Hospital trusts and airport authorities keep asking us for a coffee bar that can stay open late with one attendant in the building, and several will buy by tender next year. I want to bid a wheeled bar counter where a six-axis robot arm makes the drinks in front of the guests, with six stools round it. Plan on 200 a year. To win on price, it has to cost us under €30,000 to build.

It gets rolled in empty, through double doors 1.6 m wide and 2.25 m high. It may be 2.8 m long, and 650 kg with its stools. Sites give us one 230 V, 32 A socket and no water or drain; peak draw is 4100 W. Carry water for 200 drinks between fills, at half a litre each with rinsing. We sell coffee, fresh milk, ice, printed foam, and at least six syrups and six powders, in 12 oz paper cups with 90 mm rims. The arm has to handle 1 kg. Guests collect at two places. They will lean on things: allow 700 N on the end of the counter, 1100 N on a stool and 300 N on the top of any barrier. Staff doors lock. It lives indoors, at 15 to 35 °C.

The tenders also say: no hand may meet a moving arm at a pick-up point, any other touch stays within ISO/TS 15066, and safety functions reach PL d. Powder and syrup outlets come out for washing without tools. The arm's tool face is ISO 9409-1-31.5-4-M5, so grippers can be bought elsewhere. We have machining, sheet metal, welding, woodwork, plastics fabrication, coating, electronics and assembly in house, and suppliers for castings, forgings, mouldings, pressings, extrusions, gears, rubber and glass.

---

## What the brief asks of the structure

Four loads size most of the steel and plastic: 700 N on the counter's end, 1100 N on a stool, 300 N on a barrier, and 1 kg in the gripper. The door fixes the depth, because the worktop is bonded and stays on. The dry site means that water and waste travel inside, next to the milk's cold storage.

## One arm, five stations

Printer, cup droppers, toppings, coffee machine and milk box stand in a row at the back. Their widths add up to 255 + 321 + 580 + 240 + 217 = 1613 mm, so a 1760 mm cabinet holds them. The top overhangs to 2500 x 1376 mm for the guests.

| Choice | Taken | Alternative | Why it loses |
|---|---|---|---|
| Arm's place | 205 mm left of centre | On the centre line | The printer's cup would be 777 mm from the base axis; the arm reaches 743 |
| Barrier | Panes to 1387 mm | Panes to 2 m | 300 N at the top gives 318 N m at the deck instead of 134, and the bar becomes a cage |
| Joint gearing | Strain wave, 100:1 | Planetary | Play of 10 arc minutes in the base alone moves a cup 2.2 mm at full reach |
| Arm castings | Sand cast | Die cast | 200 to 600 of each a year don't repay five dies within the cost aim |

The links are 270 and 250 mm. The wrist lies 123 mm aside, and the cup 209 mm beyond it, so a level cup reaches √(520² + 123²) + 209 = 743 mm. The coffee spouts, the farthest station, are 714 mm away. The shoulder has only 2 N m left for longer links.

## Torque, joint by joint

| Axis | Needed | Rated / peak |
|---|---|---|
| Shoulder | 33 N m stretched out with 1 kg (estimate) | 35 / 70 N m |
| Elbow | 15 N m (estimate) | 22 / 50 N m |
| Wrist 1 | 9.8 N x 0.209 m = 2.0 N m, and about half as much for the gripper's own weight | 7 / 18 N m |
| Base, wrists 2 and 3 | Mainly acceleration with an upright cup | 35 / 70, 7 / 18 and 6 / 18 N m |
| Each finger | 9.8 N / 2 / 0.5 = 9.8 N of grip | 0.6 N m / 9 mm / 2 = 33 N |
| Shutter | About 5 N of moving weight, plus wiper friction | 30 / 50 N |

With silicone pads at a friction of 0.5, two fingers hold 33 N. At 180°/s the shoulder gives 35 x 3.14 = 110 W from a 150 W motor, so full torque at full speed needs a gear efficiency of 73%. Its brake holds 0.8 x 100 = 80 N m.

The cost aim leads to three joint sizes for six axes: one for base and shoulder, one for the elbow, one for all wrists. Each has one crossed roller bearing that takes the tilting load, a component-set gear, a frameless motor and the same driver board. The upper arm is a 72 x 2 mm tube; 33 N m stresses it to only about 5 MPa at its bored ends, so the diameter serves stiffness.

## Letting a hand in without meeting the arm

Front and left panes each have a hatch. A polycarbonate shutter, 248 mm wide, rises 230 mm on the guests' side of a 224 mm or 195 mm opening. In normal running, the arm's motors and brakes have power only while both shutters are up. It sets the cup down, parks, and then one shutter sinks. A light grid keeps it from rising on a hand. The price is that the arm waits during every collection.

The panes are 15 mm acrylic with long tenons in steel shoes, bedded in polyurethane. On the gate's 410 mm tenon, 300 N x 452 mm / 15,400 mm³ = 8.8 MPa if evenly spread. A load on one corner is worse: 26 MPa at most, as an estimate.

## Carrying guests on the overhang

Runners of 40 x 25 x 2 mm tube reach under the end leaves. With 700 N on a front corner and one runner taking it all, bending is 700 x 405 / 1865 = 152 MPa and torsion 54 MPa, together 178 MPa against a yield of 235.

A stool leg bow is 18 x 3 mm tube. If two legs take 1100 N, it sees 550 x 106 / 459 = 127 MPa of bending where it leaves the seat plate, and about 149 MPa with the torsion from its lean the other way. A 2 mm wall would see 149 x 459 / 363 = 188 MPa, too near yield for a guest who tips back; the third millimetre adds 1 kg a stool.

The acrylic top grows about 3.5 mm over 20 K. It therefore lies on 2 mm foam tape, and the appliances' screws pass through oversize holes.

## Water, milk and mains under one top

Six 24 L tanks, the waste barrel and the syrups stand in one stainless pan; fridge and ice maker stand on rails over another. A bulkhead closes off the switchgear at the left end, and no appliance hole in the deck lies above it. The left shutter's slot does, with only a rubber wiper against spills; a spill test has to show that the 230 V parts stay dry. A 16 A socket gives 3680 W, which is why the 32 A one is needed.

The arm's 24 V and signal leads run through 9 mm bores from joint to joint. Other looms that cross the bulkhead each have a bushing in it. Hoses rise through ports under the housings and the coffee machine.

## Materials and processes at 200 a year

| Pieces | Material | Process and what it asks |
|---|---|---|
| Frame, runners | S235 tube | Sawn square, welded, powder coated |
| Skins, doors, housings | DC01 sheet, 1.5 to 3 mm | Laser cut and folded; no press tools, which serves the cost |
| Pans, recess liner, shelf | Stainless 304 | Laser cut, folded; square bars close the water-tight corners |
| Deck, leaves, ledge | Acrylic, 12 mm | Routed in pieces and bonded |
| Screens | Acrylic, 15 mm | Laser cut; the front one bent hot at both ends |
| Joint housings, foot, elbow | A356 | Sand cast, then bored and drilled |
| Hubs | 7075-T6 | Turned, hard anodised for the seal |
| Tubes, rings, flange | 6061-T6 | Turned |
| Joint caps | PC-ABS | Injection moulded; 1200 a year in three sizes, with draft |
| Stool seats | Foam on steel | Moulded round a folded insert |

Bought: appliances, pumps, tanks, castors, levelling feet, bearings, gears, motors, brakes, switchgear and shutter axes.

## Building it and getting back in

Weld and coat the frame, fit pans and castors, then lay the top. Screw the housings down from below. Fit switchgear, shutters and wet units, then hang the doors. Joints are built on the bench and joined from the base outward, each on a dowel. Screens are set true and poured last.

Fridge and ice maker slide out at the rear. Canisters, drop tubes and the syrup nozzle come out through the topping housing's locked back door.

## Check against the brief

- **Door and length:** met; 1380 mm deep over the locks, 2000 mm high, 2500 mm long.
- **Mass:** 554 kg estimated against 650; to be weighed. Rolled empty, two diagonal castors could carry 277 kg each, of 300.
- **Power:** to be tested. Appliances take 3480 W; the arm's fuse and the control supply allow 624 W more, before losses. Few pumps run at once. All together could still pass 4100 W, so the controller holds the arm to 10 A of its fuse's 16. That makes 3960 W and leaves 140 W for losses, but may slow the quickest moves.
- **Water:** met; 144 L makes 288 drinks, but the 32 L waste barrel may need emptying sooner: 200 x (0.5 - 0.355) = 29 L of water can go to waste, and the grounds' volume has to be added.
- **Menu and cups:** met; eight syrups, seven powders, milk, ice and a printer. The grip is for 90 mm cups.
- **1 kg:** to be tested; the shoulder has only 2 N m in hand.
- **Two pick-up points:** met; hatches 224 and 195 mm wide.
- **700 N and 1100 N:** to be tested. The runners and the stool legs stay below yield, but the acrylic leaf between the runners and its bonded seams need a proof load.
- **300 N on a barrier:** to be tested.
- **Locked doors:** met. As a flat strip, a mullion would bow by up to 13 mm at 40 N on its lock, and a hard pull could open a gap to the 230 V switchgear. Each therefore has a 25 mm folded edge, on the side away from the lock's cam, which makes it about 55 times as stiff. A pull of 300 N bows it by 13 x 300 / 40 / 55 = 1.8 mm, and twist adds about 3 mm at the cam (estimate); a finger needs 12.
- **Hands at pick-up:** missed. The interlock keeps hands in the hatches from the moving arm, but a hand that reaches over the panes can still meet it. Light curtains above the panes must stop the arm before a hand gets to it; the stopping distance has to be worked out, and may cost speed as well as money.
- **ISO/TS 15066:** to be tested. Guests can reach over the panes, and through a 70 mm gap between gate and milk box that must be closed; the arm senses contact only by motor current. At 180°/s and full reach the cup moves at 2.3 m/s, so the speed that the contact limits allow must be worked out first.
- **PL d:** to be assessed; two-channel switches, two contactors and a PL e relay are fitted.
- **Washing without tools, tool face:** met; drop tubes and nozzle lift out by hand, and the flange has four M5 holes on a 31.5 mm circle.
- **15 to 35 °C:** growth is allowed for; to be tested. While both run, fridge and ice maker put at least 520 W of heat into the cabinet, whose inside temperature is still to be calculated.
- **200 a year:** the processes suit it.
- **€30,000:** not costed; served by shared joints, sand castings and folded sheet. Parts and labour must be priced before the bid.

One more trade-off: if a full tank splits, its 24 L must stay in the tank pan. Tanks, barrel and syrup rack leave 0.315 m² of the pan's floor free, so a 35 mm rim would hold only 0.315 x 33.5 = 10.6 L. The rim is 80 mm high and holds 0.315 x 78.5 = 24.7 L. The price is that the barrel, the lower tanks and the syrup rack with its bottles are lifted 82 mm to come out. A 480 mm barrel would then hit its chute, so it is 435 mm high and takes 3 L less. Full, the barrel weighs 34 kg and a tank 25 kg, too much for a lone attendant to lift so low down. That stays open: a pump must empty and fill them in place, and the model has none for this.

The model that follows doesn't have the light curtains yet, and can't be released without them.

design.py (build123d, millimetres) builds the pieces and their assembly, and ends with product, the parts list, where each made piece names the folder of its shop programs. Its other words: bodies: what moves as one, the first standing still; joins: how the copies of a body hold; joints: a tree, each at 0 in the pose drawn; stops: copies that meet at the end of a range; couples: gears, screws, belts and cables; cables: drawn only; order: each copy with the way it comes from, and how far; show: about six seconds of the product at work; beside: lies by the product; carries: the load of its use; yearly: how many are made in a year; spec: the ratings, loads, sizes and flows of such a product; drives: what moves each axis; tools: tool points with their payload. Part 1 of 6:

FILE: design.py
"""Robot coffee bar: a wheeled counter with a six-axis arm, its drink stations and six stools."""

from math import atan, cos, exp, hypot, pi, radians, sin, tan
from types import SimpleNamespace

from build123d import *


# Cabinet
CABINET_X, CABINET_Y, CABINET_R = 880, 581, 100  # half length, half depth, corner
CABINET_LOW, CABINET_TOP = 80, 901
SHEET, PANEL, PLATE = 1.5, 2, 3  # skins and housings; walls that carry units; floors and mullions
CLINCH = {4: (5.4, 7.9), 5: (6.4, 8.7)}  # self-clinching nuts: hole, body
SKIN_LEAD = 2  # flat beyond a rolled corner
END_HALF, REAR_HALF = CABINET_Y - CABINET_R - SKIN_LEAD, CABINET_X - CABINET_R - SKIN_LEAD  # half a door opening
STANDOFF = 35  # from the frame to the outside of the skin
TUBE, TUBE_WALL, TUBE_R = 40, 2, 3
SILL = TUBE - TUBE_R
FRAME_X, FRAME_Y = CABINET_X - STANDOFF, CABINET_Y - STANDOFF
RAIL_X, RAIL_Y = FRAME_X - TUBE / 2, FRAME_Y - TUBE / 2
CASTOR_RAIL_X, PAN_RAIL_X, MIDDLE_RAIL_X, ARM_RAIL_SPAN = 635, (100, 500), 210, 240
FLOOR = CABINET_LOW + TUBE + SHEET  # inside of the pans
PAN_WIDTH, PAN_RIM, TANK_RIM, PAN_GAP, PAN_CORNER = 990, 35, 80, 30, 10  # the tanks' pan holds 24 L beside its load
TANK_PAN, FRIDGE_PAN = 740, 590
CASTOR_Y, CASTOR_HOLES = (-455, 270), 72
PAD_WIDTH, PAD_THICK = 100, 10
PAD_LENGTH = RAIL_X - CASTOR_RAIL_X - TUBE
CASTOR_X = 705
BUTTON_HEAD = {4: (7.6, 2.2), 5: (9.5, 2.75), 8: (14, 4.4)}  # ISO 7380
JACK_X, JACK_Y, JACK_THREAD, JACK_PAD = 787, (-330, 470), 16, 50  # the levelling feet
BADGE_LENGTH, BADGE_HIGH, BADGE_THICK, BADGE_Z = 310, 100, 5, 502

# Doors
DOOR_GAP, DOOR_DEEP = 3, 24
DOOR_Z = (CABINET_LOW + CABINET_TOP) / 2
DOOR_HIGH = CABINET_TOP - CABINET_LOW - 2 * SILL - 2 * DOOR_GAP
PIVOT_IN, PIVOT_BACK, PIVOT_D, PIVOT_THREAD, BUSH_D = 15, 12, 5, 6, 7
DOOR_SWING, DOOR_TILT = 112, 2.2
TAB_WIDTH, TAB_THICK, MULLION_WIDTH, MULLION_EDGE, CATCH_X, CATCH_Z = 26, 6, 56, 25, -12, 200
TONGUE_LENGTH, TONGUE_HIGH, DOOR_PLAY = 14, 40, 1
LOCK_IN, LOCK_Z, LOCK_D, LOCK_FLATS = 46, 547, 19, 16
CAM_Z, CAM_THICK, CAM_SQUARE, CAM_WIDE, CAM_REACH = DOOR_DEEP + PLATE + DOOR_PLAY, 2.5, 5.6, 16, 38
PULL_WIDE, PULL_HIGH, PULL_Z = 48, 102, 443  # the cut-out
VENT_LENGTH, VENT_WIDTH, VENT_PITCH, VENT_ROWS, VENT_SPACE, VENT_MARGIN, VENT_Z = 110, 6, 18, 6, 130, 100, 230

# Worktop and screens
TOP_X, TOP_FRONT, TOP_R, TOP = 1250, -795, 50, 940
SLAB, EDGE_HIGH, EDGE_WIDE = 12, 23, 25
DECK_X, DECK_FRONT = 920, -620  # the bonded seams to leaves and ledge
BED, BED_WIDE = 2, 25  # foam tape, which lets the top grow with the heat
FRAME_TOP = TOP - SLAB - BED
RUNNER_HIGH = FRAME_TOP - CABINET_TOP
RUNNER_X, RUNNER_Y, OUTRIGGER, OUTRIGGER_X = 1200, (-RAIL_Y, 0, RAIL_Y), 210, (-1180, -400, 400, 1180)
END_RUNNER = RAIL_Y - TUBE
DECK_SCREW_X, DECK_SCREW_Y, DECK_SCREW_HOLE = (160, 192), -435, 7  # into the front runner, and into one end runner on each side
DECK_NUT = 9  # across and long: welded into the runner, and ground flush
RUNNER_HOLES, END_RUNNER_HOLES = [(x, 0) for x in DECK_SCREW_X], [(DECK_SCREW_Y + RAIL_Y / 2, 0)]
SCREEN_IN, SCREEN_THICK, SCREEN_TOP, SCREEN_SUNK, SCREEN_GAP = 20, 15, 1387, 5, 2
SCREEN_X, SCREEN_Y = CABINET_X - SCREEN_IN, -CABINET_Y + SCREEN_IN
BEND_X, BEND_Y = SCREEN_X - CABINET_R, SCREEN_Y + CABINET_R  # centre of a bend in the front pane
SEAM_Y, LEFT_SCREEN_END, RIGHT_SCREEN_END, SCREEN_R = -447, 360, 60, 4  # where the side panes begin and end; their top corners
SHOE_WIDE, SHOE_HIGH, SHOE_WALL = 2 * (STANDOFF - SCREEN_IN), 40, 4  # steel channel
SHOE_LOW, SHOE_SLOT = FRAME_TOP - SHOE_HIGH, SHOE_WIDE - 2 * SHOE_WALL  # 3.5 wider than the pane on each side, for what frame, deck and sheet stray
TENON_R, TENON_LOW, SLOT_MORE = 5, SHOE_LOW + SHOE_WALL + 3, 24  # the deck's slots are so much longer than the tenons
TENONS = {"Short": 140, "Screen": 235, "Gate": 410}  # the length of each kind of tenon, with its shoe and its bed
GATE_Y, GATE_PLAY = -230, 0.15  # the right pane is the gate: its tenon lifts out of its bed
FRONT_TENONS, LEFT_TENONS, RIGHT_TENONS = [("Screen", x) for x in (-620, -250, 250, 620)], [("Short", -94), ("Screen", 225)], [("Gate", GATE_Y)]
BOLT_D, BOLT_Z, BOLT_STROKE, BOLT_PLAY, GATE_LOCK_HOLES, LUG = 8, 914, 18, 2, (-38, 38), 4  # the gate's guard lock
HATCH_TOP, HATCH_R, FRONT_HATCH, LEFT_HATCH = 1162, 20, (-112, 112), (-395, -200)
LEFT_HATCH_Y = sum(LEFT_HATCH) / 2
LEFT_PANE = (SEAM_Y, LEFT_SCREEN_END, LEFT_HATCH, LEFT_TENONS)  # from, to, hatch, tenons
RIGHT_PANE = (SEAM_Y + SCREEN_GAP, RIGHT_SCREEN_END, (), RIGHT_TENONS)
GRID_WIDE, GRID_DEEP, GRID_LEAD = 10, 14, 3
GRID_IN = (SCREEN_THICK + GRID_DEEP) / 2
FRONT_GRID = [(x + side * (GRID_WIDE / 2 + 1), SCREEN_Y + GRID_IN) for x, side in zip(FRONT_HATCH, (-1, 1))]
LEFT_GRID = [(GRID_IN - SCREEN_X, y + side * (GRID_WIDE / 2 + 1)) for y, side in zip(LEFT_HATCH, (-1, 1))]
FRONT_GRID_LEADS, LEFT_GRID_LEADS = [(x, y - GRID_LEAD) for x, y in FRONT_GRID], [(x - GRID_LEAD, y) for x, y in LEFT_GRID]
RIB_HOLE = (60, -FRAME_Y - 10)  # for the front grid's leads

# Its x runs from the middle of the hatch, y up from the floor, and z outward from the frame.
SHUTTER_WIDE, SHUTTER_THICK, SHUTTER_Z, SHUTTER_STROKE, SHUTTER_PLAY, WIPER_LAP = 248, 4, 24, 230, 2, 8
SHUTTER_SLOT = SHUTTER_WIDE + 4 * SHUTTER_PLAY
SHUTTER_FOOT = TOP - SHUTTER_STROKE - 25  # of its full width, which stays in the deck's slot
SHUTTER_IN = STANDOFF - SHUTTER_Z - SHUTTER_THICK - 1  # from the skin to the way through sill and door
AXIS_X, AXIS_WIDE, AXIS_TOP, AXIS_STOP, AXIS_RAIL, AXIS_MOTOR, AXIS_HOLES = -45, 40, 855, 10, (20, 14), 60, (600, 820)
SLIDER_LENGTH, SLIDER_HOLES = 60, (30, 40)
SLIDER_Y = AXIS_TOP - AXIS_STOP - SHUTTER_STROKE - SLIDER_LENGTH / 2
SWITCH_SIZE, SWITCH_HOLES, MAGNET_THICK = (26, 36, 13), [(0, -10), (0, 10)], 7  # a coded guard switch
SWITCH_AT, BRACKET_X = (-95, SLIDER_Y + SHUTTER_STROKE), (-115, -TUBE / 2)

# Housings on the top: left, right, front, back, top
TOPPING = SimpleNamespace(x0=-250, x1=330, y0=150, y1=475, top=1703, screws=[(x, y) for x in (-215, 295) for y in (345, 440)], ports=[(-160, 400), (20, 400), (80, 400)])
DROPPER = SimpleNamespace(x0=-578, x1=-257, y0=150, y1=420, top=1365, screws=[(-545, 340), (-545, 390), (-370, 340), (-370, 390)], ports=[(-450, 365)])
MILK = SimpleNamespace(x0=585, x1=802, y0=110, y1=545, top=1435, screws=[(605, 135), (605, 480), (740, 135), (740, 480)], ports=[(715, 330)])
PORT_D, WASHER = 44, 1.4  # for hoses and cables
BASE = TOP + PLATE  # where the housings' walls begin
RECESS_BACK, RECESS_TOP, APRON = 320, 1195, 1130
NOTCH = (127, 1193)  # the step in the apron: from x, up to z
KEY_Z, KEY_FRONT_X, KEY_SIDE_Y = 1450, 305, 188
FRONT_GAP, FRONT_DEEP, FRONT_SWING, SHORT_CAM_REACH = 2.5, 12, 70, 20  # the topping housing's front door
PARKED = {"base": 165, "shoulder": -22, "elbow": 17, "wrist 1": 5, "wrist 2": -46}  # the arm, while that door is opened
SHORT_CAM_Z = FRONT_DEEP + PLATE + DOOR_PLAY
HINGE_Z, HINGE_LENGTH, HINGE_LEAF, LEAF_THICK, KNUCKLE_D = (1205, 1575), 115, 14, 1, 4
HINGE_AT = (TOPPING.x0 + SHEET + KNUCKLE_D / 2 + 0.2, TOPPING.y0 + SHEET + LEAF_THICK - KNUCKLE_D / 2)
HOOD_X, HOOD_LOW, HOOD_HIGH, HOOD_OUT, HOOD_WIDE, HOOD_LEAD = 62, 1265, 1405, 32, 16, 1298
ANTENNA_AT, ANTENNA_THREAD = (290, 435), 12
CANISTER_X = [-208 + 68 * k for k in range(7)]
CANISTER_Z, SPOUT_Y, DROP_TUBE_D, DROP_TUBE_WALL, DROP_TUBE_LOW, AUGER_WALL, AUGER_Z = 1330, 190, 30, 1, 1170, 410, 1352
CANISTER_HIGH, CANISTER_LIFT, DRIVE_TOP, PROUD = 325, 42, 18, 12  # a canister is lifted over its drive; drop tubes and the shelf's lip stand proud
SLEEVE_HOLE = DROP_TUBE_D + 4  # a silicone sleeve holds each drop tube, which pulls out upward for washing
DRIVE_HOLES = (-22, 22)  # across an auger drive
ICE_AT, NOZZLE_AT, ICE_HOLES = (20, 262), (180, 255), (-45, 45)
NOZZLE_D, NOZZLE_HIGH, NOZZLE_FLANGE_D, OUTLET_FLANGE, HOSE, SYRUP_PCD = 48, 30, 60, 6, 6, 36
ICE_BIN = SimpleNamespace(x0=-150, x1=-30, y0=-50, y1=138, top=97, low=-155)  # from the ice outlet; its well hangs behind the recess
DRAIN_AT, DRAIN_D, DRAIN_FLANGE, DRAIN_HOSE, DRAIN_LOW = (160, 255), 90, 102, 16, 895
TRAY_AT, TRAY_SIZE, TRAY_RIM = (40, 236), (560, 160), 12  # under all outlets of the recess
SERVICE_X, SERVICE_Z, SERVICE_LAP = (120, 300), (975, 1160), 24  # the hand hole in the back of the recess
CUP_TUBE_AT, CUP_TUBE_D, CUP_TUBE_WALL, CUP_TUBE_TOP, CUPS_TOP = [(-497, 228), (-338, 228)], 110, 3, 2000, 1777
DROPPER_CHIN, STAND_FRONT = 1200, 305
DROPPER_Z, DROPPER_HIGH, DROPPER_HOLES = 1285, 35, [(-50, -50), (50, 50)]
CUP_D, CUP_HIGH = 90, 110
STOP_D, STOP_Z, STOP_X, MILK_STOP_X, RESET_X = 22, 1280, -420, 745, -490  # on the backs of dropper housing and milk box, where the staff stand
PENDANT_AT, PENDANT_SIZE = (730, 1285), (60, 130, 30)  # in the milk box
WINDOW_Y, WINDOW_Z = (213, 468), (1067, 1208)
HANDLE_Z, HANDLE_SPAN, MILK_LOCK_Z = 1179, 224, 986
MILK_GAP, MILK_PANEL_X, MILK_PUMP_Y, MILK_PUMP_Z, MILK_PUMP_HOLES, PUMP_MOTOR_HOLE = 3.5, 680, [235 + 70 * k for k in range(4)], 1138, (-36, 36), 39
MILK_OUT_Z = 1400  # where the milk hoses cross to the coffee machine
MILK_DOOR_WIDE = MILK.y1 - MILK.y0 - 2 * (SHEET + MILK_GAP)
MILK_DOOR_HIGH = MILK.top - TOP - 2 * (PLATE + DOOR_GAP)
MILK_DOOR_Z = (MILK.top + TOP) / 2
MILK_HINGE_Y = MILK.y1 - SHEET - MILK_GAP
BACK_DOOR_WIDE = TOPPING.x1 - TOPPING.x0 - 2 * (SHEET + MILK_GAP)  # the topping housing's
BACK_DOOR_HIGH = TOPPING.top - TOP - 2 * (PLATE + DOOR_GAP)
BACK_DOOR_Z = (TOPPING.top + TOP) / 2
BACK_HINGE_X = TOPPING.x1 - SHEET - MILK_GAP
BACK_SWING, BACK_LOCK_Z, BACK_SWITCH_AT, BACK_KEEPER = 98, 1080, (-227, 1165), (35, 1040, 1200)  # the keeper: wide, from, to
PRINTER = SimpleNamespace(x0=-838, x1=-583, y0=100, y1=400, top=1365, screws=[(-602, 140), (-602, 360)])
PRINTER_PORT, COFFEE_DRAIN, SMALL_PORT_D = (-602, 250), (300, 100), 22
COFFEE = SimpleNamespace(x0=338, x1=578, y0=200, y1=578, top=1435, screws=[(x, y) for x in (370, 550) for y in (240, 480)], ports=[(520, 440)])
SPOUTS, HOPPER_Z, HOPPER_TOP = [(466, 90), (486, 82)], 1548, 1686
FRONT_HOPPER = [(455, 328, 8), (545, 328, 8), (545, 420, 8), (372, 420, 8)]
REAR_HOPPER = [(370, 424, 8), (545, 424, 8), (545, 517, 8), (345, 517, 8), (345, 452, 8)]
CHUTE_AT, CHUTE_D, CHUTE_WALL, CHUTE_LOW = (400, 340), 89, 2, 650

# Inside the cabinet
BULKHEAD_X, BULKHEAD_HALF, BULKHEAD_LOW, BULKHEAD_TOP, BULKHEAD_LIP = -CASTOR_RAIL_X - TUBE / 2, 505, 100, 895, 149
WINGS, WING_Z = (-578, 553), (122, 859)  # between the long rails, the bulkhead reaches the skin and the rear doors
DIN_LENGTH, DIN_Y, DIN_Z, DIN_HOLES, POLE = 380, (-250, 250), (700, 450), (-180, 180), 18
FAN_AT, FAN_HOLES, FAN_D = [(-250, 240), (250, 240)], 105, 114
GLAND_AT, EARTH_Z, PLUG_Y = (BULKHEAD_X - 35, 420), 680, 720
ARM_PLUG = 30  # how far the arm's plug stands out of its socket
STRAP_Y, STRAP_Z, STUD_FLANGE = 416, 620, 1  # the earth straps of the switchgear's doors
LANE_Z, BUSHING_D, ARM_LANE = 842, 16, (-130, 830)  # each loom has its own way through the bulkhead; the arm's passes its plug
LANES = SimpleNamespace(guards=-470, hatch=-440, ice=-230, ice_data=-200, dosing=-95, pumps=-60, levels=-35, fridge=45, rinse=75, leak=110, pendant=195, printer_data=226, printer=254, milk=280, buttons=336, droppers=360, augers=388, signals=412, coffee=436, coffee_data=460)
PUMP_PANEL_X, PUMP_PANEL_Y, PUMP_PANEL_LOW = MIDDLE_RAIL_X + TUBE / 2, (-480, -20), 480
BUFFER_AT, WATER_PUMP_AT, DOSING_PUMP_AT, SYRUP_PUMP_AT, UNIT_HOLES = (-370, 700), (-260, 530), (-110, 565), [(-150, 660), (-150, 770)], (-90, 90)
FEED_PUMP_AT, FEED_PUMP_D, FEED_PUMP_OUT = (-421, 530), 50, 100
TANK_X, TANK_Y, TANK_SIZE = 615, (-310, 0, 310), (280, 290, 340)
BOTTLE_X, BOTTLE_Y, CLEANER_Y, BOTTLE_HIGH = 100, [-260 + 100 * k for k in range(8)], -360, 310
RACK_Y, RACK_SIZE, RACK_RIM = 40, (100, 900), 45
BARREL_AT, BARREL_SIZE, FRIDGE_AT, ICE_MAKER_AT = (318, 340), (280, 435), (-300, 250), (-300, -250)
GUIDE_PLAY, GUIDE_HIGH, LEVEL_Z, LEVEL_OUT, LEAK_AT, FRIDGE_LEAK_AT = 2, 60, 700, 70, (350, 60), (-580, 440)
SLIDE_SPAN, SLIDE_LENGTH, SKID = 360, 960, 5  # fridge and ice maker slide out over the pan's rim on two rails, with their skids between them
SLIDE_TOP = FLOOR + TUBE
FRIDGE_HIGH, FRIDGE_SHELVES, FRIDGE_PORT, BAG_X, BAG_CAP = 655, (75, 345), (-120, 602), (-100, 100), (-130, 220)
FRIDGE_BACK, RINSE_Z, RINSE_HALF, RINSE_HIGH, RINSE_DEEP = -160, 600, 65, 36, 40
FRIDGE_HALF, FRIDGE_WALL, FRIDGE_PORT_D, COUPLING_OUT, PROBE_AT = 240, 35, 36, 20, (-60, 590)
ICE_MAKER_HIGH, ICE_SPIGOT = 580, (160, 520)  # all its hoses and leads are at the end that faces the doors

# Stools: they face -x
STOOL_X, STOOL_Y = (-1558, 1658), (-645, -151, 343)
SEAT_LOW, SEAT_X, SEAT_Y, SEAT_RISE, SEAT_SPREAD = 722, 192, 205, 160, 54
SEAT_RINGS = [(0.62, 0, 0), (0.77, 2, 0.12), (0.9, 6, 0.38), (0.975, 13, 0.68), (1, 22, 0.88), (0.97, 31, 1), (0.91, 34, 0.98), (0.83, 34, 0.7), (0.71, 31, 0.35), (0.55, 28, 0.12), (0.3, 26, 0)]  # size, height, share of the back's rise
SEAT_PLATE, SEAT_SCREWS = (170, 230), (120, 160)
INSERT_Z, INSERT_BEND, INSERT_LEAN, INSERT_BACK, BOSS_D = 12, 112, 66, 115, 12  # the steel in the seat: its underside, and its back's root, slope and length
INSERT_PLAN = [(-165, 160, 90), (25, 155, 40), (100, 90, 6), (100, 75), (200, 75)]  # half of it
LEG_D, LEG_WALL, LEG_BEND, LEG_SPLAY, BOW_X, BOW_Y = 18, 3, 36, 6, 108, 102
BOW_Z = SEAT_LOW - PLATE - LEG_D / 2
GLIDE = 4  # from the tube's end to the middle of the glide's dome
LEG_LENGTH = (BOW_Z - LEG_D / 2) / cos(radians(LEG_SPLAY)) ** 2 - GLIDE
REST_D, REST_WALL, REST_Z, REST_SWEEP = 16, 2.5, 328, 284
LEG_RUN = hypot(1, 1 / cos(radians(LEG_SPLAY))) * tan(radians(LEG_SPLAY))  # outward for each millimetre down
REST_R = hypot(BOW_X, BOW_Y) + (BOW_Z - REST_Z) * LEG_RUN - (LEG_D + REST_D) / 2 * hypot(1, LEG_RUN)

# Arm
ARM_AT, SHOULDER_Z, UPPER_ARM, FOREARM = (-205, -130), 1102, 270, 250
SWING, LEAN, FOREARM_LEAN, TOOL_YAW = 69, 13, 137, -8
ARM_PLATE = (280, 160)
FOOT_D, FOOT_PCD, FOOT_SEAT, FOOT_SCALLOP, FOOT_FLARE, FOOT_DOWEL, FOOT_DOWEL_DEPTH, FOOT_PORT = 146, 124, 20, 20, 82, 6, 9, 40
UPPER_TUBE_D, FOREARM_TUBE_D = 72, 54
ARM_WALL, COLLAR, SLEEVE, SLEEVE_WALL, BOND = 2, 2, 18, 2.5, 0.2  # the tubes and their bonded ends
REBORE = 0.5  # each end of a tube is bored so much over its drawn bore
ELBOW_LENGTH, ELBOW_NECK_Z, ELBOW_ROUND, ELBOW_WALL, ELBOW_THROAT, ELBOW_MOUTH, SOCKET_FLOOR = 80, 38, 9, 5, 26, 34, 11

# What all joints share. z runs from the main bearing's front into the housing; the neck points to +x.
FIT, DOWEL_FIT, LEAD = 0.03, 0.02, 0.5  # play of a spigot; grip on a dowel; lead-in chamfer
FACE, RING_THICK, RING_GAP, SEAL_WIDE = -2, 5, 0.2, 4
NECK_GAP, SOCKET, SUNK, BLEND = 8, 13, 0.4, 3  # from the bearing to the next link; depth of its socket; of the screw heads; fillet at the neck
DISC, SPLINE_WIDE, WEB, WINDING = 2.5, 7, 7, 3
GEAR_PILOT, GEAR_PILOT_HIGH = 13, 5  # the hub's pilot centres the flexspline
PIN_ANGLE = 210  # one dowel beside each spigot clocks the link and carries its torque
CABLE_TUBE_D, CABLE_TUBE_BORE, CABLE_TUBE_SEAT, CABLE_HOLE = 11, 9, 10.5, 9
SHAFT_D, SHAFT_BORE, SHAFT_SHOULDER = 15, 12, 17.5
TUBE_SEAL_WIDE = 3  # in the wave generator's hub, on the cable tube: it keeps the gear's grease from brake and code disc
BEARING_D, BEARING_WIDE, BEARING_LIP = 24, 5, 21  # 6802
BEARING_SEAT, JOURNAL = BEARING_D - 0.01, SHAFT_D + 0.01  # M7 and k5
REAR_PLATE, BRAKE_HIGH, BRAKE_HUB = 6.5, 10, 3
SHAFT_END, ENCODER_TOP, ENCODER_LIP = 20, 22.5, 0.5  # above the rear plate's seat; the output ring's lip lies on the cable tube's end
BOARD_D, BOARD_THICK, BOARD_HOLE, BOARD_PCD, BOARD_POST, CAP_POST = 58, 1.6, 9, 50, 18, 10
NOTCH_R, NOTCH_WIDE = 20, 10  # the way for the leads, in rear plate and board
# On the board: two screw terminals (M3 plus, M4 minus), 10.5 high with their two lugs and screw, and three side-entry plugs, 4.4 high; the least room under a cap is 12.6
PLUS_POST, MINUS_POST, POST_HIGH = (10.1, -11.5), (0, -22), 7
TUBE_PLUG, NECK_PLUG, BRAKE_PLUG, PLUG_MOUTH, PLUG_WIRE = (-0.6, -11.5), (20.6, -10.5), (21, -10.5), 3.5, 3.5
MOTOR_PADS, PAD_PITCH = (-3.5, 23), 4.8
CAP_WALL, CAP_RIM, CAP_FLOOR, CAP_GAP, DRAFT = 2.8, 4.3, 2, 0.3, 1
CORD, SQUEEZE, MOUTH_WALL, MOUTH_DEEP, PILOT = 1.5, 0.2, 1.8, 3.3, 1  # the cap's O ring seals radially, in the housing's mouth
NOSE, NOSE_ANGLE, NOSE_TIP_R, NOSE_ROOT_R = 1.5, 15, 0.3, 1  # the cap's lead-in for that ring, to ISO 3601-2
CAP_PLAY, RELIEF_EDGE = 0.15, 0.2  # a side, in the mouth and in the relief that takes the nose; the broken edge of the ring's shoulder


def joint_size(**sizes):
    """One size of joint, with the heights that follow from its stack of parts."""
    j = SimpleNamespace(**sizes)
    j.cup_z = j.bearing[2] + DISC
    j.web_z = j.cup_z + j.cup
    j.motor_z = j.web_z + WEB + 1 + WINDING
    j.plate_z = j.motor_z + j.stack + WINDING + 1
    j.board_z = j.plate_z + REAR_PLATE + BOARD_POST
    j.hub_floor = j.bearing[2] - 8.5
    j.ring_pcd = (j.d + j.bearing[1]) / 2
    j.plate_pcd = (j.stator + j.room) / 2
    j.inner_land, j.outer_land = j.bearing[0] + 7, max(j.bearing[1] - 7, j.spline + 1)
    j.mouth = j.d - 2 * MOUTH_WALL
    j.cord_bore = j.mouth - 2 * CORD * (1 - SQUEEZE)
    j.mouth_z = j.end - MOUTH_DEEP
    j.relief, j.relief_z = j.cord_bore + 2 * CAP_PLAY, j.mouth_z - NOSE - CAP_GAP
    j.brake_pcd = j.brake_d - 6
    j.pin_pcd = (j.hub + j.hub_bore) / 2
    return j


# pinch: the hub is faced so much shorter than its own ring measures, within 0.005; the clamp disc springs by that, at 300 to 410 MPa, and presses with 5 to 9 kN.
BASE_JOINT = joint_size(name="Base", d=100, end=96, top=114, cap_r=12, neck=60, neck_d=88, neck_z=48, bearing=(50, 80, 13), hub=66, hub_bore=48, hub_well=34, seal=74, radial=4, pin=(5, 7), ring_screw=3, pinch=0.08,
                        gear=17, cup=21, cup_d=43, spline=60, spline_pcd=54, cup_pcd=22, cup_screw=4, cup_screws=8, spline_screws=12, stator=68, rotor=40, rotor_bore=28, stack=16, room=86, brake="Large brake", brake_d=44, watts=150, wire=1.9)
ELBOW_JOINT = joint_size(name="Elbow", d=84, end=83, top=103, cap_r=11, neck=53, neck_d=74, neck_z=42, bearing=(40, 65, 10), hub=54, hub_bore=40, hub_well=31, seal=60, radial=4, pin=(4, 6), ring_screw=3, pinch=0.03,
                         gear=17, cup=21, cup_d=43, spline=60, spline_pcd=54, cup_pcd=22, cup_screw=4, cup_screws=8, spline_screws=12, stator=60, rotor=34, rotor_bore=24, stack=12, room=76, brake="Brake", brake_d=39, watts=100, wire=1.6)
WRIST_JOINT = joint_size(name="Wrist", d=70, end=76, top=95, cap_r=8, neck=46, neck_d=62, neck_z=41, bearing=(30, 55, 10), hub=44, hub_bore=32, hub_well=25, seal=50, radial=3, pin=(3, 4), ring_screw=2.5, pinch=0.015,
                         gear=14, cup=18, cup_d=35.5, spline=50, spline_pcd=44, cup_pcd=18.5, cup_screw=3, cup_screws=6, spline_screws=6, stator=50, rotor=28, rotor_bore=20, stack=8, room=63, brake="Brake", brake_d=39, watts=40, wire=1.1)
FOOT_HIGH = SHOULDER_Z - BASE_JOINT.neck_z - NECK_GAP - FRAME_TOP
TUBE_START = SOCKET + RING_GAP + COLLAR  # from the floor of a socket to the tube
UPPER_TUBE = UPPER_ARM - BASE_JOINT.neck - ELBOW_JOINT.neck + 2 * (SOCKET - TUBE_START)
FOREARM_TUBE = FOREARM - ELBOW_JOINT.neck - WRIST_JOINT.neck + 2 * (SOCKET - TUBE_START)

# Tool flange, ISO 9409-1-31.5-4-M5, and gripper. In the gripper z runs forward from the flange, x along the fingers' travel.
FLANGE_LENGTH, FLANGE_PCD, FLANGE_REGISTER, FLANGE_PIN = 21, 31.5, 20, 5
GRIPPER_D, GRIPPER_BORE, GRIPPER_FLOOR, GRIPPER_LENGTH, GRIPPER_SKIRT, GRIPPER_SKIRT_WALL, GRIPPER_FACE = 62, 56, 5, 58, 9, 4, 63
SERVO_HOLES, SERVO_SHAFT, SERVO_LENGTH = [(-11, 0), (11, 0)], 5, 44
GUIDE_Y, GUIDE_HOLES, CARRIAGE_LENGTH, CARRIAGE_HIGH, CARRIAGE_HOLES = 19, (-7.5, 7.5), 30.8, 8, (13, 12)  # MGN7H
MODULE, TEETH, BACKLASH, RACK_THICK, RACK_GAPS = 1, 18, 0.1, 6, range(-5, 6)
PINION_HUB_D, PINION_HUB, SHAFT_FLAT = 12, 7, 2
PITCH_R = MODULE * TEETH / 2
STROKE = 8 * pi * MODULE
OPENED = STROKE / 2
RACK_Z, RACK_TAIL, RACK_BACK = GRIPPER_FACE + CARRIAGE_HIGH, 16, 28
FINGER_X, FINGER_WIDE, FINGER_HIGH, FINGER_LENGTH, FINGER_HOLES = 47, 10, 20, 92, (-5, 5)
VEE_Z, VEE_HALF, VEE_ANGLE, PAD = 62, 28, 15, 2
TOOL_POINT = RACK_Z + RACK_THICK + VEE_Z

PITCHES = {2: 0.4, 2.5: 0.45, 3: 0.5, 4: 0.7, 5: 0.8, 6: 1, 8: 1.25, 16: 2}
CLEAR = {2: 2.4, 2.5: 2.9, 3: 3.4, 4: 4.5, 5: 5.5, 6: 6.6, 8: 9}
HEADS = {2: 3.8, 2.5: 4.5, 3: 5.5, 4: 7, 5: 8.5, 6: 10, 8: 13}  # ISO 4762
CUT, CENTRE = Mode.SUBTRACT, [(0, 0)]


# Sketches. Each lies across an axis at a place on it, and is extruded up that axis.
# Its points are (y, z) across x, (x, z) across y and (x, y) across z.

def across(axis, at):
    return {"x": Plane.YZ, "y": Plane.ZX, "z": Plane.XY}[axis].offset(at)


def spot(axis, point):
    return (point[1], point[0]) if axis == "y" else (point[0], point[1])


def outline(axis, at, points):
    """A polygon; a third number at a point is the radius of that corner."""
    with BuildSketch(across(axis, at)) as sketch:
        corners = [spot(axis, p) for p in points]
        turn = sum(a[0] * b[1] - a[1] * b[0] for a, b in zip(corners, corners[1:] + corners[:1]))
        Polygon(*corners[::1 if turn > 0 else -1], align=None)
        for p in points:
            if len(p) > 2 and p[2]:
                fillet(sketch.vertices().sort_by_distance((*spot(axis, p), 0))[0], p[2])
    return sketch.sketch


def rect(axis, at, u0, u1, v0, v1, r=0):
    return outline(axis, at, [(u0, v0, r), (u1, v0, r), (u1, v1, r), (u0, v1, r)])


def discs(axis, at, d, places=CENTRE, bore=0):
    with BuildSketch(across(axis, at)) as sketch:
        with Locations(*[spot(axis, p) for p in places]):
            Circle(d / 2)
            if bore:
                Circle(bore / 2, mode=CUT)
    return sketch.sketch


def slots(axis, at, length, width, places=CENTRE, angle=0):
    with BuildSketch(across(axis, at)) as sketch:
        with Locations(*[spot(axis, p) for p in places]):
            SlotOverall(length, width, rotation=90 - angle if axis == "y" else angle)
    return sketch.sketch


def double_d(axis, at, place, play=0.3):
    """The standard 19 x 16 cut-out of a cam lock or key switch."""
    (u, v), half = place, (LOCK_FLATS + play) / 2
    return discs(axis, at, LOCK_D + play, [place]) & rect(axis, at, u - half, u + half, v - LOCK_D, v + LOCK_D)


def hexagon(at, flats):
    with BuildSketch(across("z", at)) as sketch:
        RegularPolygon(flats / 2, 6, major_radius=False)
    return sketch.sketch


def folded(axis, at, points, t, r=None):
    """The section of a strip, t thick and bent at right angles with the inside radius r; points follow its outside, turning left."""
    r, line = r or t, [Vector(*p) for p in points]
    lefts = [Vector(0, 0, 1).cross(b - a).normalized() for a, b in zip(line, line[1:])]
    shifts = [lefts[0], *(a + b for a, b in zip(lefts, lefts[1:])), lefts[-1]]
    bent = [0, *[1] * (len(line) - 2), 0]
    outer = [(p.X, p.Y, b * (r + t)) for p, b in zip(line, bent)]
    inner = [(p.X + s.X * t, p.Y + s.Y * t, b * r) for p, s, b in zip(line, shifts, bent)]
    return outline(axis, at, outer + inner[::-1])


def half_section(points):
    """A section to revolve about z, from (diameter, z); a third number is a chamfer at that corner."""
    line, corners = [Vector(p[0] / 2, p[1]) for p in points], []
    for k, p in enumerate(points):
        ends = [line[k - 1], line[(k + 1) % len(line)]]
        corners += [line[k] + (end - line[k]).normalized() * p[2] for end in ends] if len(p) > 2 else [line[k]]
    return outline("y", 0, [(p.X, p.Y) for p in corners])


def circle_of(pcd, count, start=0):
    return [(pcd / 2 * cos(radians(start + 360 * k / count)), pcd / 2 * sin(radians(start + 360 * k / count))) for k in range(count)]


def grid(across_u, across_v, at=(0, 0)):
    return [(at[0] + i * across_u / 2, at[1] + k * across_v / 2) for i in (-1, 1) for k in (-1, 1)]


def round_about(d, z, count=6, start=0):
    """Places round a diameter, each with its z pointing outward."""
    return [Rot(0, 0, start + 360 * k / count) * Pos(d / 2, 0, z) * Rot(0, 90, 0) for k in range(count)]


def radial_holes(places, d, depth):
    with Locations(*places):
        Cylinder(d / 2, depth, align=(Align.CENTER, Align.CENTER, Align.MAX), mode=CUT)


def countersunk_holes(places, screw, depth):
    """For ISO 10642 heads that lie SUNK below a round face."""
    rim = 2.24 * screw + 2 * (SUNK + 1)
    with BuildPart(mode=Mode.PRIVATE) as sink:
        revolve(half_section([(0, 1), (rim, 1), (CLEAR[screw], 1 - (rim - CLEAR[screw]) / 2), (CLEAR[screw], -depth), (0, -depth)]), Axis.Z)
    for place in places:
        add(place * Rot(0, 0, 40) * sink.part, mode=CUT)


def blind_threads(z, screw, depth, places):
    """Tapped up the z axis from z, with the drilled hole three pitches deeper."""
    extrude(discs("z", z, screw, places), depth, mode=CUT)
    extrude(discs("z", z, screw - PITCHES[screw], places), depth + 3 * PITCHES[screw], mode=CUT)


# Frame and skins: welded, then powder coated as one

def make_frame_tube(length, high=TUBE, nuts=()):
    with BuildPart() as tube:
        y, z = TUBE / 2, high / 2
        extrude(rect("x", -length / 2, -y, y, -z, z, TUBE_R), length)
        extrude(rect("x", -length / 2, TUBE_WALL - y, y - TUBE_WALL, TUBE_WALL - z, z - TUBE_WALL, TUBE_R - TUBE_WALL), length, mode=CUT)
        if nuts:
            extrude(discs("z", z - TUBE_WALL, DECK_NUT, nuts), TUBE_WALL, mode=CUT)
    return tube.part


def make_front_skin():
    with BuildPart() as skin:
        line = [(-CABINET_X, -END_HALF), (-CABINET_X, -CABINET_Y), (CABINET_X, -CABINET_Y), (CABINET_X, -END_HALF)]
        extrude(folded("z", CABINET_LOW, line, SHEET, CABINET_R - SHEET), CABINET_TOP - CABINET_LOW)
    return skin.part


def make_corner_skin():
    with BuildPart() as skin:
        leg, high = CABINET_R + SKIN_LEAD, CABINET_TOP - CABINET_LOW
        extrude(folded("z", -high / 2, [(0, -leg), (0, 0), (-leg, 0)], SHEET, CABINET_R - SHEET), high)
    return skin.part


def make_skin_rib():
    with BuildPart() as rib:
        x, y, r = CABINET_X - SHEET, SHEET - CABINET_Y, CABINET_R - SHEET
        extrude(outline("z", 0, [(-x, -END_HALF), (-x, y, r), (x, y, r), (x, -END_HALF), (FRAME_X, -END_HALF), (FRAME_X, -FRAME_Y), (-FRAME_X, -FRAME_Y), (-FRAME_X, -END_HALF)]), SHEET)
        extrude(discs("z", 0, BUSHING_D, [RIB_HOLE]), SHEET, mode=CUT)
        extrude(rect("z", 0, -SHUTTER_SLOT / 2, SHUTTER_SLOT / 2, -CABINET_Y, SHUTTER_PLAY - SHUTTER_Z - FRAME_Y), SHEET, mode=CUT)
    return rib.part


def make_sill(half, shutter=False):
    """Under and over a pair of doors. y runs inward from the skin."""
    with BuildPart() as sill:
        extrude(folded("x", -half, [(STANDOFF, SILL), (0, SILL), (0, 0)], SHEET), 2 * half)
        x = half - DOOR_GAP - PIVOT_IN
        extrude(discs("z", SILL - SHEET, CLEAR[PIVOT_THREAD], [(-x, PIVOT_BACK), (x, PIVOT_BACK)]), SHEET, mode=CUT)  # for the pivot screws
        if shutter:
            extrude(rect("z", SILL - SHEET, LEFT_HATCH_Y - SHUTTER_SLOT / 2, LEFT_HATCH_Y + SHUTTER_SLOT / 2, SHUTTER_IN, STANDOFF - SHUTTER_Z + SHUTTER_PLAY, 1), SHEET, mode=CUT)
    return sill.part


def make_pivot_tab():
    with BuildPart() as tab:
        extrude(rect("z", -TAB_THICK, -TAB_WIDTH / 2, TAB_WIDTH / 2, 2 * SHEET - PIVOT_BACK, DOOR_DEEP - PIVOT_BACK, 2), TAB_THICK)
        extrude(discs("z", -TAB_THICK, PIVOT_THREAD), TAB_THICK, mode=CUT)
    return tab.part


def make_mullion():
    """Its folded edge, on the side away from the lock's cam, stiffens it; the edge ends short of the rails."""
    with BuildPart() as mullion:
        half, x, back = (CABINET_TOP - CABINET_LOW) / 2 - SILL, MULLION_WIDTH / 2, 2 * PLATE
        extrude(rect("y", DOOR_DEEP, back - x, x, -half, half), PLATE)
        extrude(folded("z", back - half, [(-x, DOOR_DEEP + MULLION_EDGE), (-x, DOOR_DEEP), (x, DOOR_DEEP)], PLATE), 2 * (half - back))
        extrude(discs("y", DOOR_DEEP, CLINCH[5][0], [(CATCH_X, CATCH_Z)]), PLATE, mode=CUT)
    return mullion.part


def make_castor_pad():
    with BuildPart() as pad:
        x = (RAIL_X + CASTOR_RAIL_X) / 2 - CASTOR_X
        extrude(rect("z", 0, x - PAD_LENGTH / 2, x + PAD_LENGTH / 2, -PAD_WIDTH / 2, PAD_WIDTH / 2), PAD_THICK)
        extrude(discs("z", 0, 8, grid(CASTOR_HOLES, CASTOR_HOLES)), PAD_THICK, mode=CUT)
    return pad.part


def make_jack_pad():
    with BuildPart() as pad:
        x = (RAIL_X + CASTOR_RAIL_X) / 2 - JACK_X
        extrude(rect("z", 0, x - PAD_LENGTH / 2, x + PAD_LENGTH / 2, -JACK_PAD / 2, JACK_PAD / 2), PAD_THICK)
        extrude(discs("z", 0, JACK_THREAD), PAD_THICK, mode=CUT)
    return pad.part


def gate_lock_screws():
    return [(x, BOLT_Z) for x in GATE_LOCK_HOLES]


def make_screen_shoe(kind):
    """Welded to a runner and the rail under it; a pane's tenon is bedded in it."""
    with BuildPart() as shoe:
        length = TENONS[kind]
        extrude(rect("x", -length / 2, -SHOE_WIDE / 2, SHOE_WIDE / 2, SHOE_LOW, FRAME_TOP), length)
        extrude(rect("x", -length / 2, -SHOE_SLOT / 2, SHOE_SLOT / 2, SHOE_LOW + SHOE_WALL, FRAME_TOP), length, mode=CUT)
        if kind == "Gate":
            extrude(discs("y", -SHOE_WIDE / 2, BOLT_D + BOLT_PLAY, [(0, BOLT_Z)]), SHOE_WALL, mode=CUT)
            extrude(discs("y", -SHOE_WIDE / 2, 4, gate_lock_screws()), SHOE_WALL, mode=CUT)
    return shoe.part


def bracket_screws():
    return [(AXIS_X, y) for y in AXIS_HOLES], [(SWITCH_AT[0] + x, SWITCH_AT[1] + y) for x, y in SWITCH_HOLES]


def make_shutter_bracket():
    """Hangs from the upper rail."""
    with BuildPart() as bracket:
        (x0, x1), low, top = BRACKET_X, AXIS_HOLES[0] - 20, CABINET_TOP - TUBE
        extrude(outline("z", -TAB_THICK, [(2 * AXIS_X - x1, low, 10), (x1, low, 10), (x1, top), (x0, top), (x0, SWITCH_AT[1] - 35, 10)]), TAB_THICK)
        extrude(discs("z", -TAB_THICK, CLEAR[5], sum(bracket_screws(), [])), TAB_THICK, mode=CUT)
    return bracket.part


def make_arm_plate():
    with BuildPart() as plate:
        x, y = ARM_PLATE[0] / 2, ARM_PLATE[1] / 2
        extrude(rect("z", -RUNNER_HIGH, -x, x, -y, y, 10), RUNNER_HIGH)
        for d, places in ((FOOT_PORT, CENTRE), (8, circle_of(FOOT_PCD, 4, 45))):
            extrude(discs("z", -RUNNER_HIGH, d, places), RUNNER_HIGH, mode=CUT)
        extrude(discs("z", -RUNNER_HIGH, FOOT_DOWEL - DOWEL_FIT, circle_of(FOOT_PCD, 2)), RUNNER_HIGH, mode=CUT)
    return plate.part


def bulkhead_screws():
    return [(y + dy, z) for y in DIN_Y for z in DIN_Z for dy in DIN_HOLES] + [p for at in FAN_AT for p in grid(FAN_HOLES, FAN_HOLES, at)]


def make_bulkhead():
    """Walls the switchgear off from the wet bay; its lip is the floor of the dry bay."""
    with BuildPart() as wall:
        x = BULKHEAD_X - PANEL
        extrude(folded("y", -BULKHEAD_HALF, [(BULKHEAD_X - BULKHEAD_LIP, BULKHEAD_LOW), (BULKHEAD_X, BULKHEAD_LOW), (BULKHEAD_X, BULKHEAD_TOP)], PANEL), 2 * BULKHEAD_HALF)
        extrude(rect("x", x, *WINGS, *WING_Z), PANEL)
        extrude(discs("x", x, PORT_D, [ARM_LANE]), PANEL, mode=CUT)
        extrude(discs("z", BULKHEAD_LOW, JACK_THREAD + 4, [(-JACK_X, y) for y in JACK_Y]), PANEL, mode=CUT)
        extrude(discs("x", x, FAN_D, FAN_AT), PANEL, mode=CUT)
        extrude(discs("x", x, BUSHING_D, [(y, LANE_Z) for y in vars(LANES).values()]), PANEL, mode=CUT)
        extrude(discs("x", x, CLINCH[4][0], bulkhead_screws()), PANEL, mode=CUT)
        extrude(discs("z", BULKHEAD_LOW, 20.5, [GLAND_AT]), PANEL, mode=CUT)
    return wall.part


def pump_screws():
    return [(y + dy, z) for y, z in [BUFFER_AT, WATER_PUMP_AT, *SYRUP_PUMP_AT] for dy in UNIT_HOLES] + [(DOSING_PUMP_AT[0], DOSING_PUMP_AT[1] + dz) for dz in MILK_PUMP_HOLES] + [
        (FEED_PUMP_AT[0] + dy, FEED_PUMP_AT[1]) for dy in MILK_PUMP_HOLES]


def make_pump_panel():
    with BuildPart() as panel:
        extrude(folded("y", PUMP_PANEL_Y[0], [(PUMP_PANEL_X - 25, PUMP_PANEL_LOW), (PUMP_PANEL_X + PANEL, PUMP_PANEL_LOW), (PUMP_PANEL_X + PANEL, BULKHEAD_TOP)], PANEL), PUMP_PANEL_Y[1] - PUMP_PANEL_Y[0])
        extrude(discs("x", PUMP_PANEL_X, CLINCH[4][0], pump_screws()), PANEL, mode=CUT)
        extrude(discs("x", PUMP_PANEL_X, PUMP_MOTOR_HOLE, [DOSING_PUMP_AT]), PANEL, mode=CUT)
        extrude(discs("x", PUMP_PANEL_X, BUSHING_D, [(LANES.pumps, LANE_Z), (LANES.levels, LANE_Z)]), PANEL, mode=CUT)
    return panel.part


def make_pan(length, width=PAN_WIDTH, rim=PAN_RIM):
    """In a pan that holds water, a square bar is welded into each corner's notch."""
    with BuildPart() as pan:
        x, y, back = length / 2, width / 2, PAN_CORNER
        extrude(folded("y", back - y, [(-x, rim), (-x, 0), (x, 0), (x, rim)], SHEET), 2 * (y - back))
        extrude(folded("x", back - x, [(-y, rim), (-y, 0), (y, 0), (y, rim)], SHEET), 2 * (x - back))
    return pan.part


def make_pan_corner(rim):
    with BuildPart() as corner:
        extrude(rect("z", 0, -PAN_CORNER / 2, PAN_CORNER / 2, -PAN_CORNER / 2, PAN_CORNER / 2), rim)
    return corner.part


def make_recess_tray():
    with BuildPart() as tray:
        add(make_pan(*TRAY_SIZE, TRAY_RIM))
        extrude(discs("z", 0, DRAIN_D - 4, [(DRAIN_AT[0] - TRAY_AT[0], DRAIN_AT[1] - TRAY_AT[1])]), SHEET, mode=CUT)
    return tray.part


def make_barrel_guide():
    """The barrel is pushed home in it, under the chute and the drain hoses."""
    with BuildPart() as guide:
        half = BARREL_SIZE[0] / 2 + GUIDE_PLAY + SHEET
        extrude(folded("z", 0, [(-half, 60), (-half, -half), (half, -half), (half, 60)], SHEET), GUIDE_HIGH)
    return guide.part


def make_badge():
    with BuildPart() as badge:
        extrude(slots("y", -BADGE_THICK, BADGE_LENGTH, BADGE_HIGH), BADGE_THICK)
    return badge.part


# Doors. x runs from the hinged edge, y inward from the face, z from the middle.
# A door with a lock, except the topping housing's, is hung the other way up, so that its -z is up.

def door_wide(half):
    return half - 1.5 * DOOR_GAP


def door_pan(wide, high):
    z, back = high / 2, 2 * SHEET
    extrude(folded("z", back - z, [(0, DOOR_DEEP), (0, 0), (wide, 0), (wide, DOOR_DEEP)], SHEET), high - 2 * back)
    extrude(folded("x", back, [(DOOR_DEEP, z), (0, z), (0, -z), (DOOR_DEEP, -z)], SHEET), wide - 2 * back)
    extrude(discs("z", -z, BUSH_D, [(PIVOT_IN, PIVOT_BACK)]), high, mode=CUT)


def make_door(half, lock, vents=False, shutter=False):
    with BuildPart() as door:
        wide = door_wide(half)
        door_pan(wide, DOOR_HIGH)
        if lock:
            x, z = wide - LOCK_IN, DOOR_Z - PULL_Z
            extrude(double_d("y", 0, (x, DOOR_Z - LOCK_Z)), SHEET, mode=CUT)
            extrude(rect("y", 0, x - PULL_WIDE / 2, x + PULL_WIDE / 2, z - PULL_HIGH / 2, z + PULL_HIGH / 2, 2), SHEET, mode=CUT)
            half_notch = TONGUE_HIGH / 2 + 2
            extrude(rect("x", wide - SHEET, DOOR_DEEP - PLATE - DOOR_PLAY, DOOR_DEEP, -half_notch, half_notch), SHEET, mode=CUT)  # shuts over the other door's tongue
        if vents:
            columns = int((wide - 2 * VENT_MARGIN) // VENT_SPACE)
            places = [(wide / 2 + (i - (columns - 1) / 2) * VENT_SPACE, side * (VENT_Z + k * VENT_PITCH)) for i in range(columns) for k in range(VENT_ROWS) for side in (-1, 1)]
            extrude(slots("y", 0, VENT_LENGTH, VENT_WIDTH, places), SHEET, mode=CUT)
        if shutter:
            x = half - DOOR_GAP + LEFT_HATCH_Y
            extrude(rect("z", -DOOR_HIGH / 2, x - SHUTTER_SLOT / 2, x + SHUTTER_SLOT / 2, SHUTTER_IN, DOOR_DEEP + 2, 1), SHEET, mode=CUT)
    return door.part


def make_door_tongue():
    """On the edge of a door without a lock: the locked door traps it against the mullion."""
    with BuildPart() as tongue:
        z = TONGUE_HIGH / 2
        extrude(outline("y", DOOR_DEEP - PLATE, [(0, -z), (TONGUE_LENGTH, -z, 4), (TONGUE_LENGTH, z, 4), (0, z)]), PLATE)
    return tongue.part


def milk_window(more):
    return (MILK_HINGE_Y - WINDOW_Y[1] - more, MILK_HINGE_Y - WINDOW_Y[0] + more, MILK_DOOR_Z - WINDOW_Z[1] - more, MILK_DOOR_Z - WINDOW_Z[0] + more)


def handle_screws():
    return [(MILK_DOOR_WIDE - LOCK_IN, MILK_DOOR_Z - HANDLE_Z + side * HANDLE_SPAN / 2) for side in (-1, 1)]

def make_milk_door():
    with BuildPart() as door:
        door_pan(MILK_DOOR_WIDE, MILK_DOOR_HIGH)
        extrude(rect("y", 0, *milk_window(0), 5), SHEET, mode=CUT)
        extrude(double_d("y", 0, (MILK_DOOR_WIDE - LOCK_IN, MILK_DOOR_Z - MILK_LOCK_Z)), SHEET, mode=CUT)
        extrude(discs("y", 0, CLEAR[4], handle_screws()), SHEET, mode=CUT)
    return door.part


def make_back_door():
    """The whole back of the topping housing: canisters, drop tubes and nozzle come out this way."""
    with BuildPart() as door:
        door_pan(BACK_DOOR_WIDE, BACK_DOOR_HIGH)
        extrude(double_d("y", 0, (BACK_DOOR_WIDE - LOCK_IN, BACK_LOCK_Z - BACK_DOOR_Z)), SHEET, mode=CUT)
    return door.part


def make_window_pane():
    with BuildPart() as pane:
        extrude(rect("y", SHEET, *milk_window(12), 5), PLATE)
    return pane.part



def screen_groove():
    """Under each pane, and not under the hatches."""
    wide = SHOE_SLOT
    runs = [((-BEND_X, SCREEN_Y), (FRONT_HATCH[0], SCREEN_Y)), ((FRONT_HATCH[1], SCREEN_Y), (BEND_X, SCREEN_Y)), ((SCREEN_X, BEND_Y), (SCREEN_X, RIGHT_SCREEN_END)),
            ((-SCREEN_X, BEND_Y), (-SCREEN_X, LEFT_HATCH[0])), ((-SCREEN_X, LEFT_HATCH[1]), (-SCREEN_X, LEFT_SCREEN_END))]
    with BuildSketch(across("z", TOP - SCREEN_SUNK)) as sketch:
        for a, b in runs:
            SlotCenterPoint(((a[0] + b[0]) / 2, (a[1] + b[1]) / 2), b, wide)
        for side in (-1, 1):
            with BuildSketch(mode=Mode.PRIVATE) as bend:
                with Locations((side * BEND_X, BEND_Y)):
                    Circle(CABINET_R + wide / 2)
                    Circle(CABINET_R - wide / 2, mode=CUT)
                    Rectangle(2 * CABINET_R, 2 * CABINET_R, align=(Align.MIN if side > 0 else Align.MAX, Align.MAX), mode=Mode.INTERSECT)
            add(bend.sketch)
    return sketch.sketch


def tenon_places():
    """Each tenon's pane, kind, middle and direction."""
    return [*[("Front screen", kind, (x, SCREEN_Y), 0) for kind, x in FRONT_TENONS], *[("Left screen", kind, (-SCREEN_X, y), 90) for kind, y in LEFT_TENONS],
            *[("Right screen", kind, (SCREEN_X, y), 90) for kind, y in RIGHT_TENONS]]


def tenon_slots():
    return [slots("z", TOP - SLAB, TENONS[kind] + SLOT_MORE, SHOE_SLOT, [at], turn) for _, kind, at, turn in tenon_places()]


def shutter_slots():
    out = SHUTTER_Z + SHUTTER_THICK / 2
    return [slots("z", TOP - SLAB, SHUTTER_SLOT, SHUTTER_THICK + 2 * SHUTTER_PLAY, [at], turn) for at, turn in (((0, -FRAME_Y - out), 0), ((-FRAME_X - out, LEFT_HATCH_Y), 90))]


def deck_screws():
    return [(x, -RAIL_Y) for x in DECK_SCREW_X] + [(side * RAIL_X, DECK_SCREW_Y) for side in (-1, 1)]


def milk_pivot():
    return (MILK.x1 - PIVOT_BACK, MILK_HINGE_Y - PIVOT_IN)


def back_pivot():
    return (BACK_HINGE_X - PIVOT_IN, TOPPING.y1 - PIVOT_BACK)


def deck_holes():
    """Each diameter with its places. Silicone seals the foot, the units and the grids' leads to the deck."""
    # All but those for the arm, the grids' leads and the deck's screws lie under the units
    units = (TOPPING, DROPPER, MILK, COFFEE)
    return [(DECK_SCREW_HOLE, deck_screws() + FRONT_GRID_LEADS + LEFT_GRID_LEADS), (8, [p for u in (*units, PRINTER) for p in u.screws]), (12, [milk_pivot(), back_pivot()]), (SMALL_PORT_D, [PRINTER_PORT, COFFEE_DRAIN]),
            (PORT_D + 6, [p for u in units for p in u.ports]), (CHUTE_D + 0.4, [CHUTE_AT]), (DRAIN_D + 4, [DRAIN_AT]), (FOOT_D + 3, [ARM_AT])]


def make_deck():
    with BuildPart() as deck:
        z = TOP - SLAB
        extrude(rect("z", z, -DECK_X, DECK_X, DECK_FRONT, CABINET_Y), SLAB)
        extrude(screen_groove(), SCREEN_SUNK, mode=CUT)
        for slot in tenon_slots() + shutter_slots():
            extrude(slot, SLAB, mode=CUT)
        for d, places in deck_holes():
            extrude(discs("z", z, d, places), SLAB, mode=CUT)
    return deck.part


def make_leaf():
    with BuildPart() as leaf:
        y = (CABINET_Y - TOP_FRONT) / 2
        extrude(outline("z", TOP - SLAB, [(DECK_X, -y), (TOP_X, -y, TOP_R), (TOP_X, y, TOP_R), (DECK_X, y)]), SLAB)
    return leaf.part


def make_ledge():
    with BuildPart() as ledge:
        extrude(rect("z", TOP - SLAB, -DECK_X, DECK_X, TOP_FRONT, DECK_FRONT), SLAB)
    return ledge.part


def make_edge_strip(length):
    with BuildPart() as strip:
        extrude(rect("x", -length / 2, -EDGE_WIDE / 2, EDGE_WIDE / 2, -EDGE_HIGH / 2, EDGE_HIGH / 2), length)
    return strip.part


def make_edge_corner():
    with BuildPart() as corner:
        extrude(discs("z", -EDGE_HIGH / 2, 2 * TOP_R, bore=2 * (TOP_R - EDGE_WIDE)), EDGE_HIGH)
        extrude(rect("z", -EDGE_HIGH / 2, 0, TOP_R, 0, TOP_R), EDGE_HIGH, mode=Mode.INTERSECT)
    return corner.part


def tenons_and_hatch(hatch, tenons):
    """Of a pane along x. The hatch is for the hand."""
    low, face = TOP - SCREEN_SUNK, -SCREEN_THICK / 2
    for kind, x in tenons:
        half = [(TENONS[kind] / 2, TENON_LOW), (TENONS[kind] / 2, low, TENON_R), (TENONS[kind] / 2 + 2 * TENON_R, low), (TENONS[kind] / 2 + 2 * TENON_R, TOP)]
        extrude(outline("y", face, [(x + u, *rest) for u, *rest in half] + [(x - u, *rest) for u, *rest in half[::-1]]), SCREEN_THICK)
        if kind == "Gate":
            extrude(discs("y", face, BOLT_D + 2 * BOLT_PLAY, [(x, BOLT_Z)]), SCREEN_THICK, mode=CUT)
    if hatch:
        extrude(outline("y", face, [(hatch[0], low), (hatch[0], HATCH_TOP, HATCH_R), (hatch[1], HATCH_TOP, HATCH_R), (hatch[1], low)]), SCREEN_THICK, mode=CUT)


def make_screen(start, end, hatch, tenons):
    """A flat pane along x."""
    with BuildPart() as pane:
        low = TOP - SCREEN_SUNK
        extrude(outline("y", -SCREEN_THICK / 2, [(start, low), (end, low), (end, SCREEN_TOP, SCREEN_R), (start, SCREEN_TOP, SCREEN_R)]), SCREEN_THICK)
        tenons_and_hatch(hatch, tenons)
    return pane.part


def make_front_screen():
    """Bent round both corners, which stiffens it."""
    with BuildPart() as pane:
        x, face, back = SCREEN_X + SCREEN_THICK / 2, -SCREEN_THICK / 2, SEAM_Y - SCREEN_Y
        extrude(folded("z", TOP - SCREEN_SUNK, [(-x, back), (-x, face), (x, face), (x, back)], SCREEN_THICK, CABINET_R + face), SCREEN_TOP - TOP + SCREEN_SUNK)
        tenons_and_hatch(FRONT_HATCH, FRONT_TENONS)
    return pane.part


def make_screen_bed(kind):
    """Poured round a tenon while its pane is held true; it fills the shoe and the deck's slot. The gate's tenon is wrapped in release tape first."""
    with BuildPart() as bed:
        length, half = TENONS[kind], SCREEN_THICK / 2 + GATE_PLAY * (kind == "Gate")
        extrude(rect("x", -length / 2, -SHOE_SLOT / 2, SHOE_SLOT / 2, SHOE_LOW + SHOE_WALL, TOP), length)
        extrude(rect("x", -length / 2, -half, half, TENON_LOW, TOP), length, mode=CUT)
        if kind == "Gate":
            extrude(discs("y", -SHOE_SLOT / 2, BOLT_D + BOLT_PLAY, [(0, BOLT_Z)]), SHOE_SLOT / 2, mode=CUT)
    return bed.part


def slider_screws():
    return grid(*SLIDER_HOLES, (AXIS_X, SLIDER_Y))


def make_shutter():
    """Its tail is screwed to the slider of its axis, and carries the magnet of the guard switch."""
    with BuildPart() as shutter:
        x, tail, low = SHUTTER_WIDE / 2, AXIS_X + AXIS_WIDE / 2 + 5, SLIDER_Y - SLIDER_LENGTH / 2
        extrude(outline("z", 0, [(-x, low, 8), (tail, low, 8), (tail, SHUTTER_FOOT, 20), (x, SHUTTER_FOOT, 8), (x, TOP, 2), (-x, TOP, 2)]), SHUTTER_THICK)
        extrude(discs("z", 0, CLEAR[4], slider_screws()), SHUTTER_THICK, mode=CUT)
    return shutter.part


def make_shutter_wiper():
    """Under the deck's slot: it keeps spills out of the cabinet."""
    with BuildPart() as wiper:
        x, y = SHUTTER_WIDE / 2, SHUTTER_THICK / 2
        extrude(rect("z", 0, -x - WIPER_LAP, x + WIPER_LAP, -y - WIPER_LAP, y + WIPER_LAP, 3), BED)
        extrude(rect("z", 0, -x, x, FIT - y, y - FIT), BED, mode=CUT)
    return wiper.part


# Housings on the top: a folded shell, welded to a floor with clinch nuts

def make_floor(unit, front=None):
    with BuildPart() as floor:
        extrude(rect("z", TOP, unit.x0, unit.x1, front or unit.y0, unit.y1, 2 * SHEET), PLATE)
        extrude(discs("z", TOP, CLINCH[5][0], unit.screws), PLATE, mode=CUT)
        extrude(discs("z", TOP, PORT_D, unit.ports), PLATE, mode=CUT)
        if unit is TOPPING:
            extrude(discs("z", TOP, DRAIN_FLANGE + 2, [DRAIN_AT]), PLATE, mode=CUT)
            extrude(discs("z", TOP, PIVOT_THREAD, [back_pivot()]), PLATE, mode=CUT)
        if unit is MILK:
            extrude(discs("z", TOP, PIVOT_THREAD, [milk_pivot()]), PLATE, mode=CUT)
    return floor.part


def shell_walls(unit):
    """Sides and back, behind a flat front."""
    front = unit.y0 + SHEET
    extrude(folded("z", BASE, [(unit.x1, front), (unit.x1, unit.y1), (unit.x0, unit.y1), (unit.x0, front)], SHEET), unit.top - SHEET - BASE)
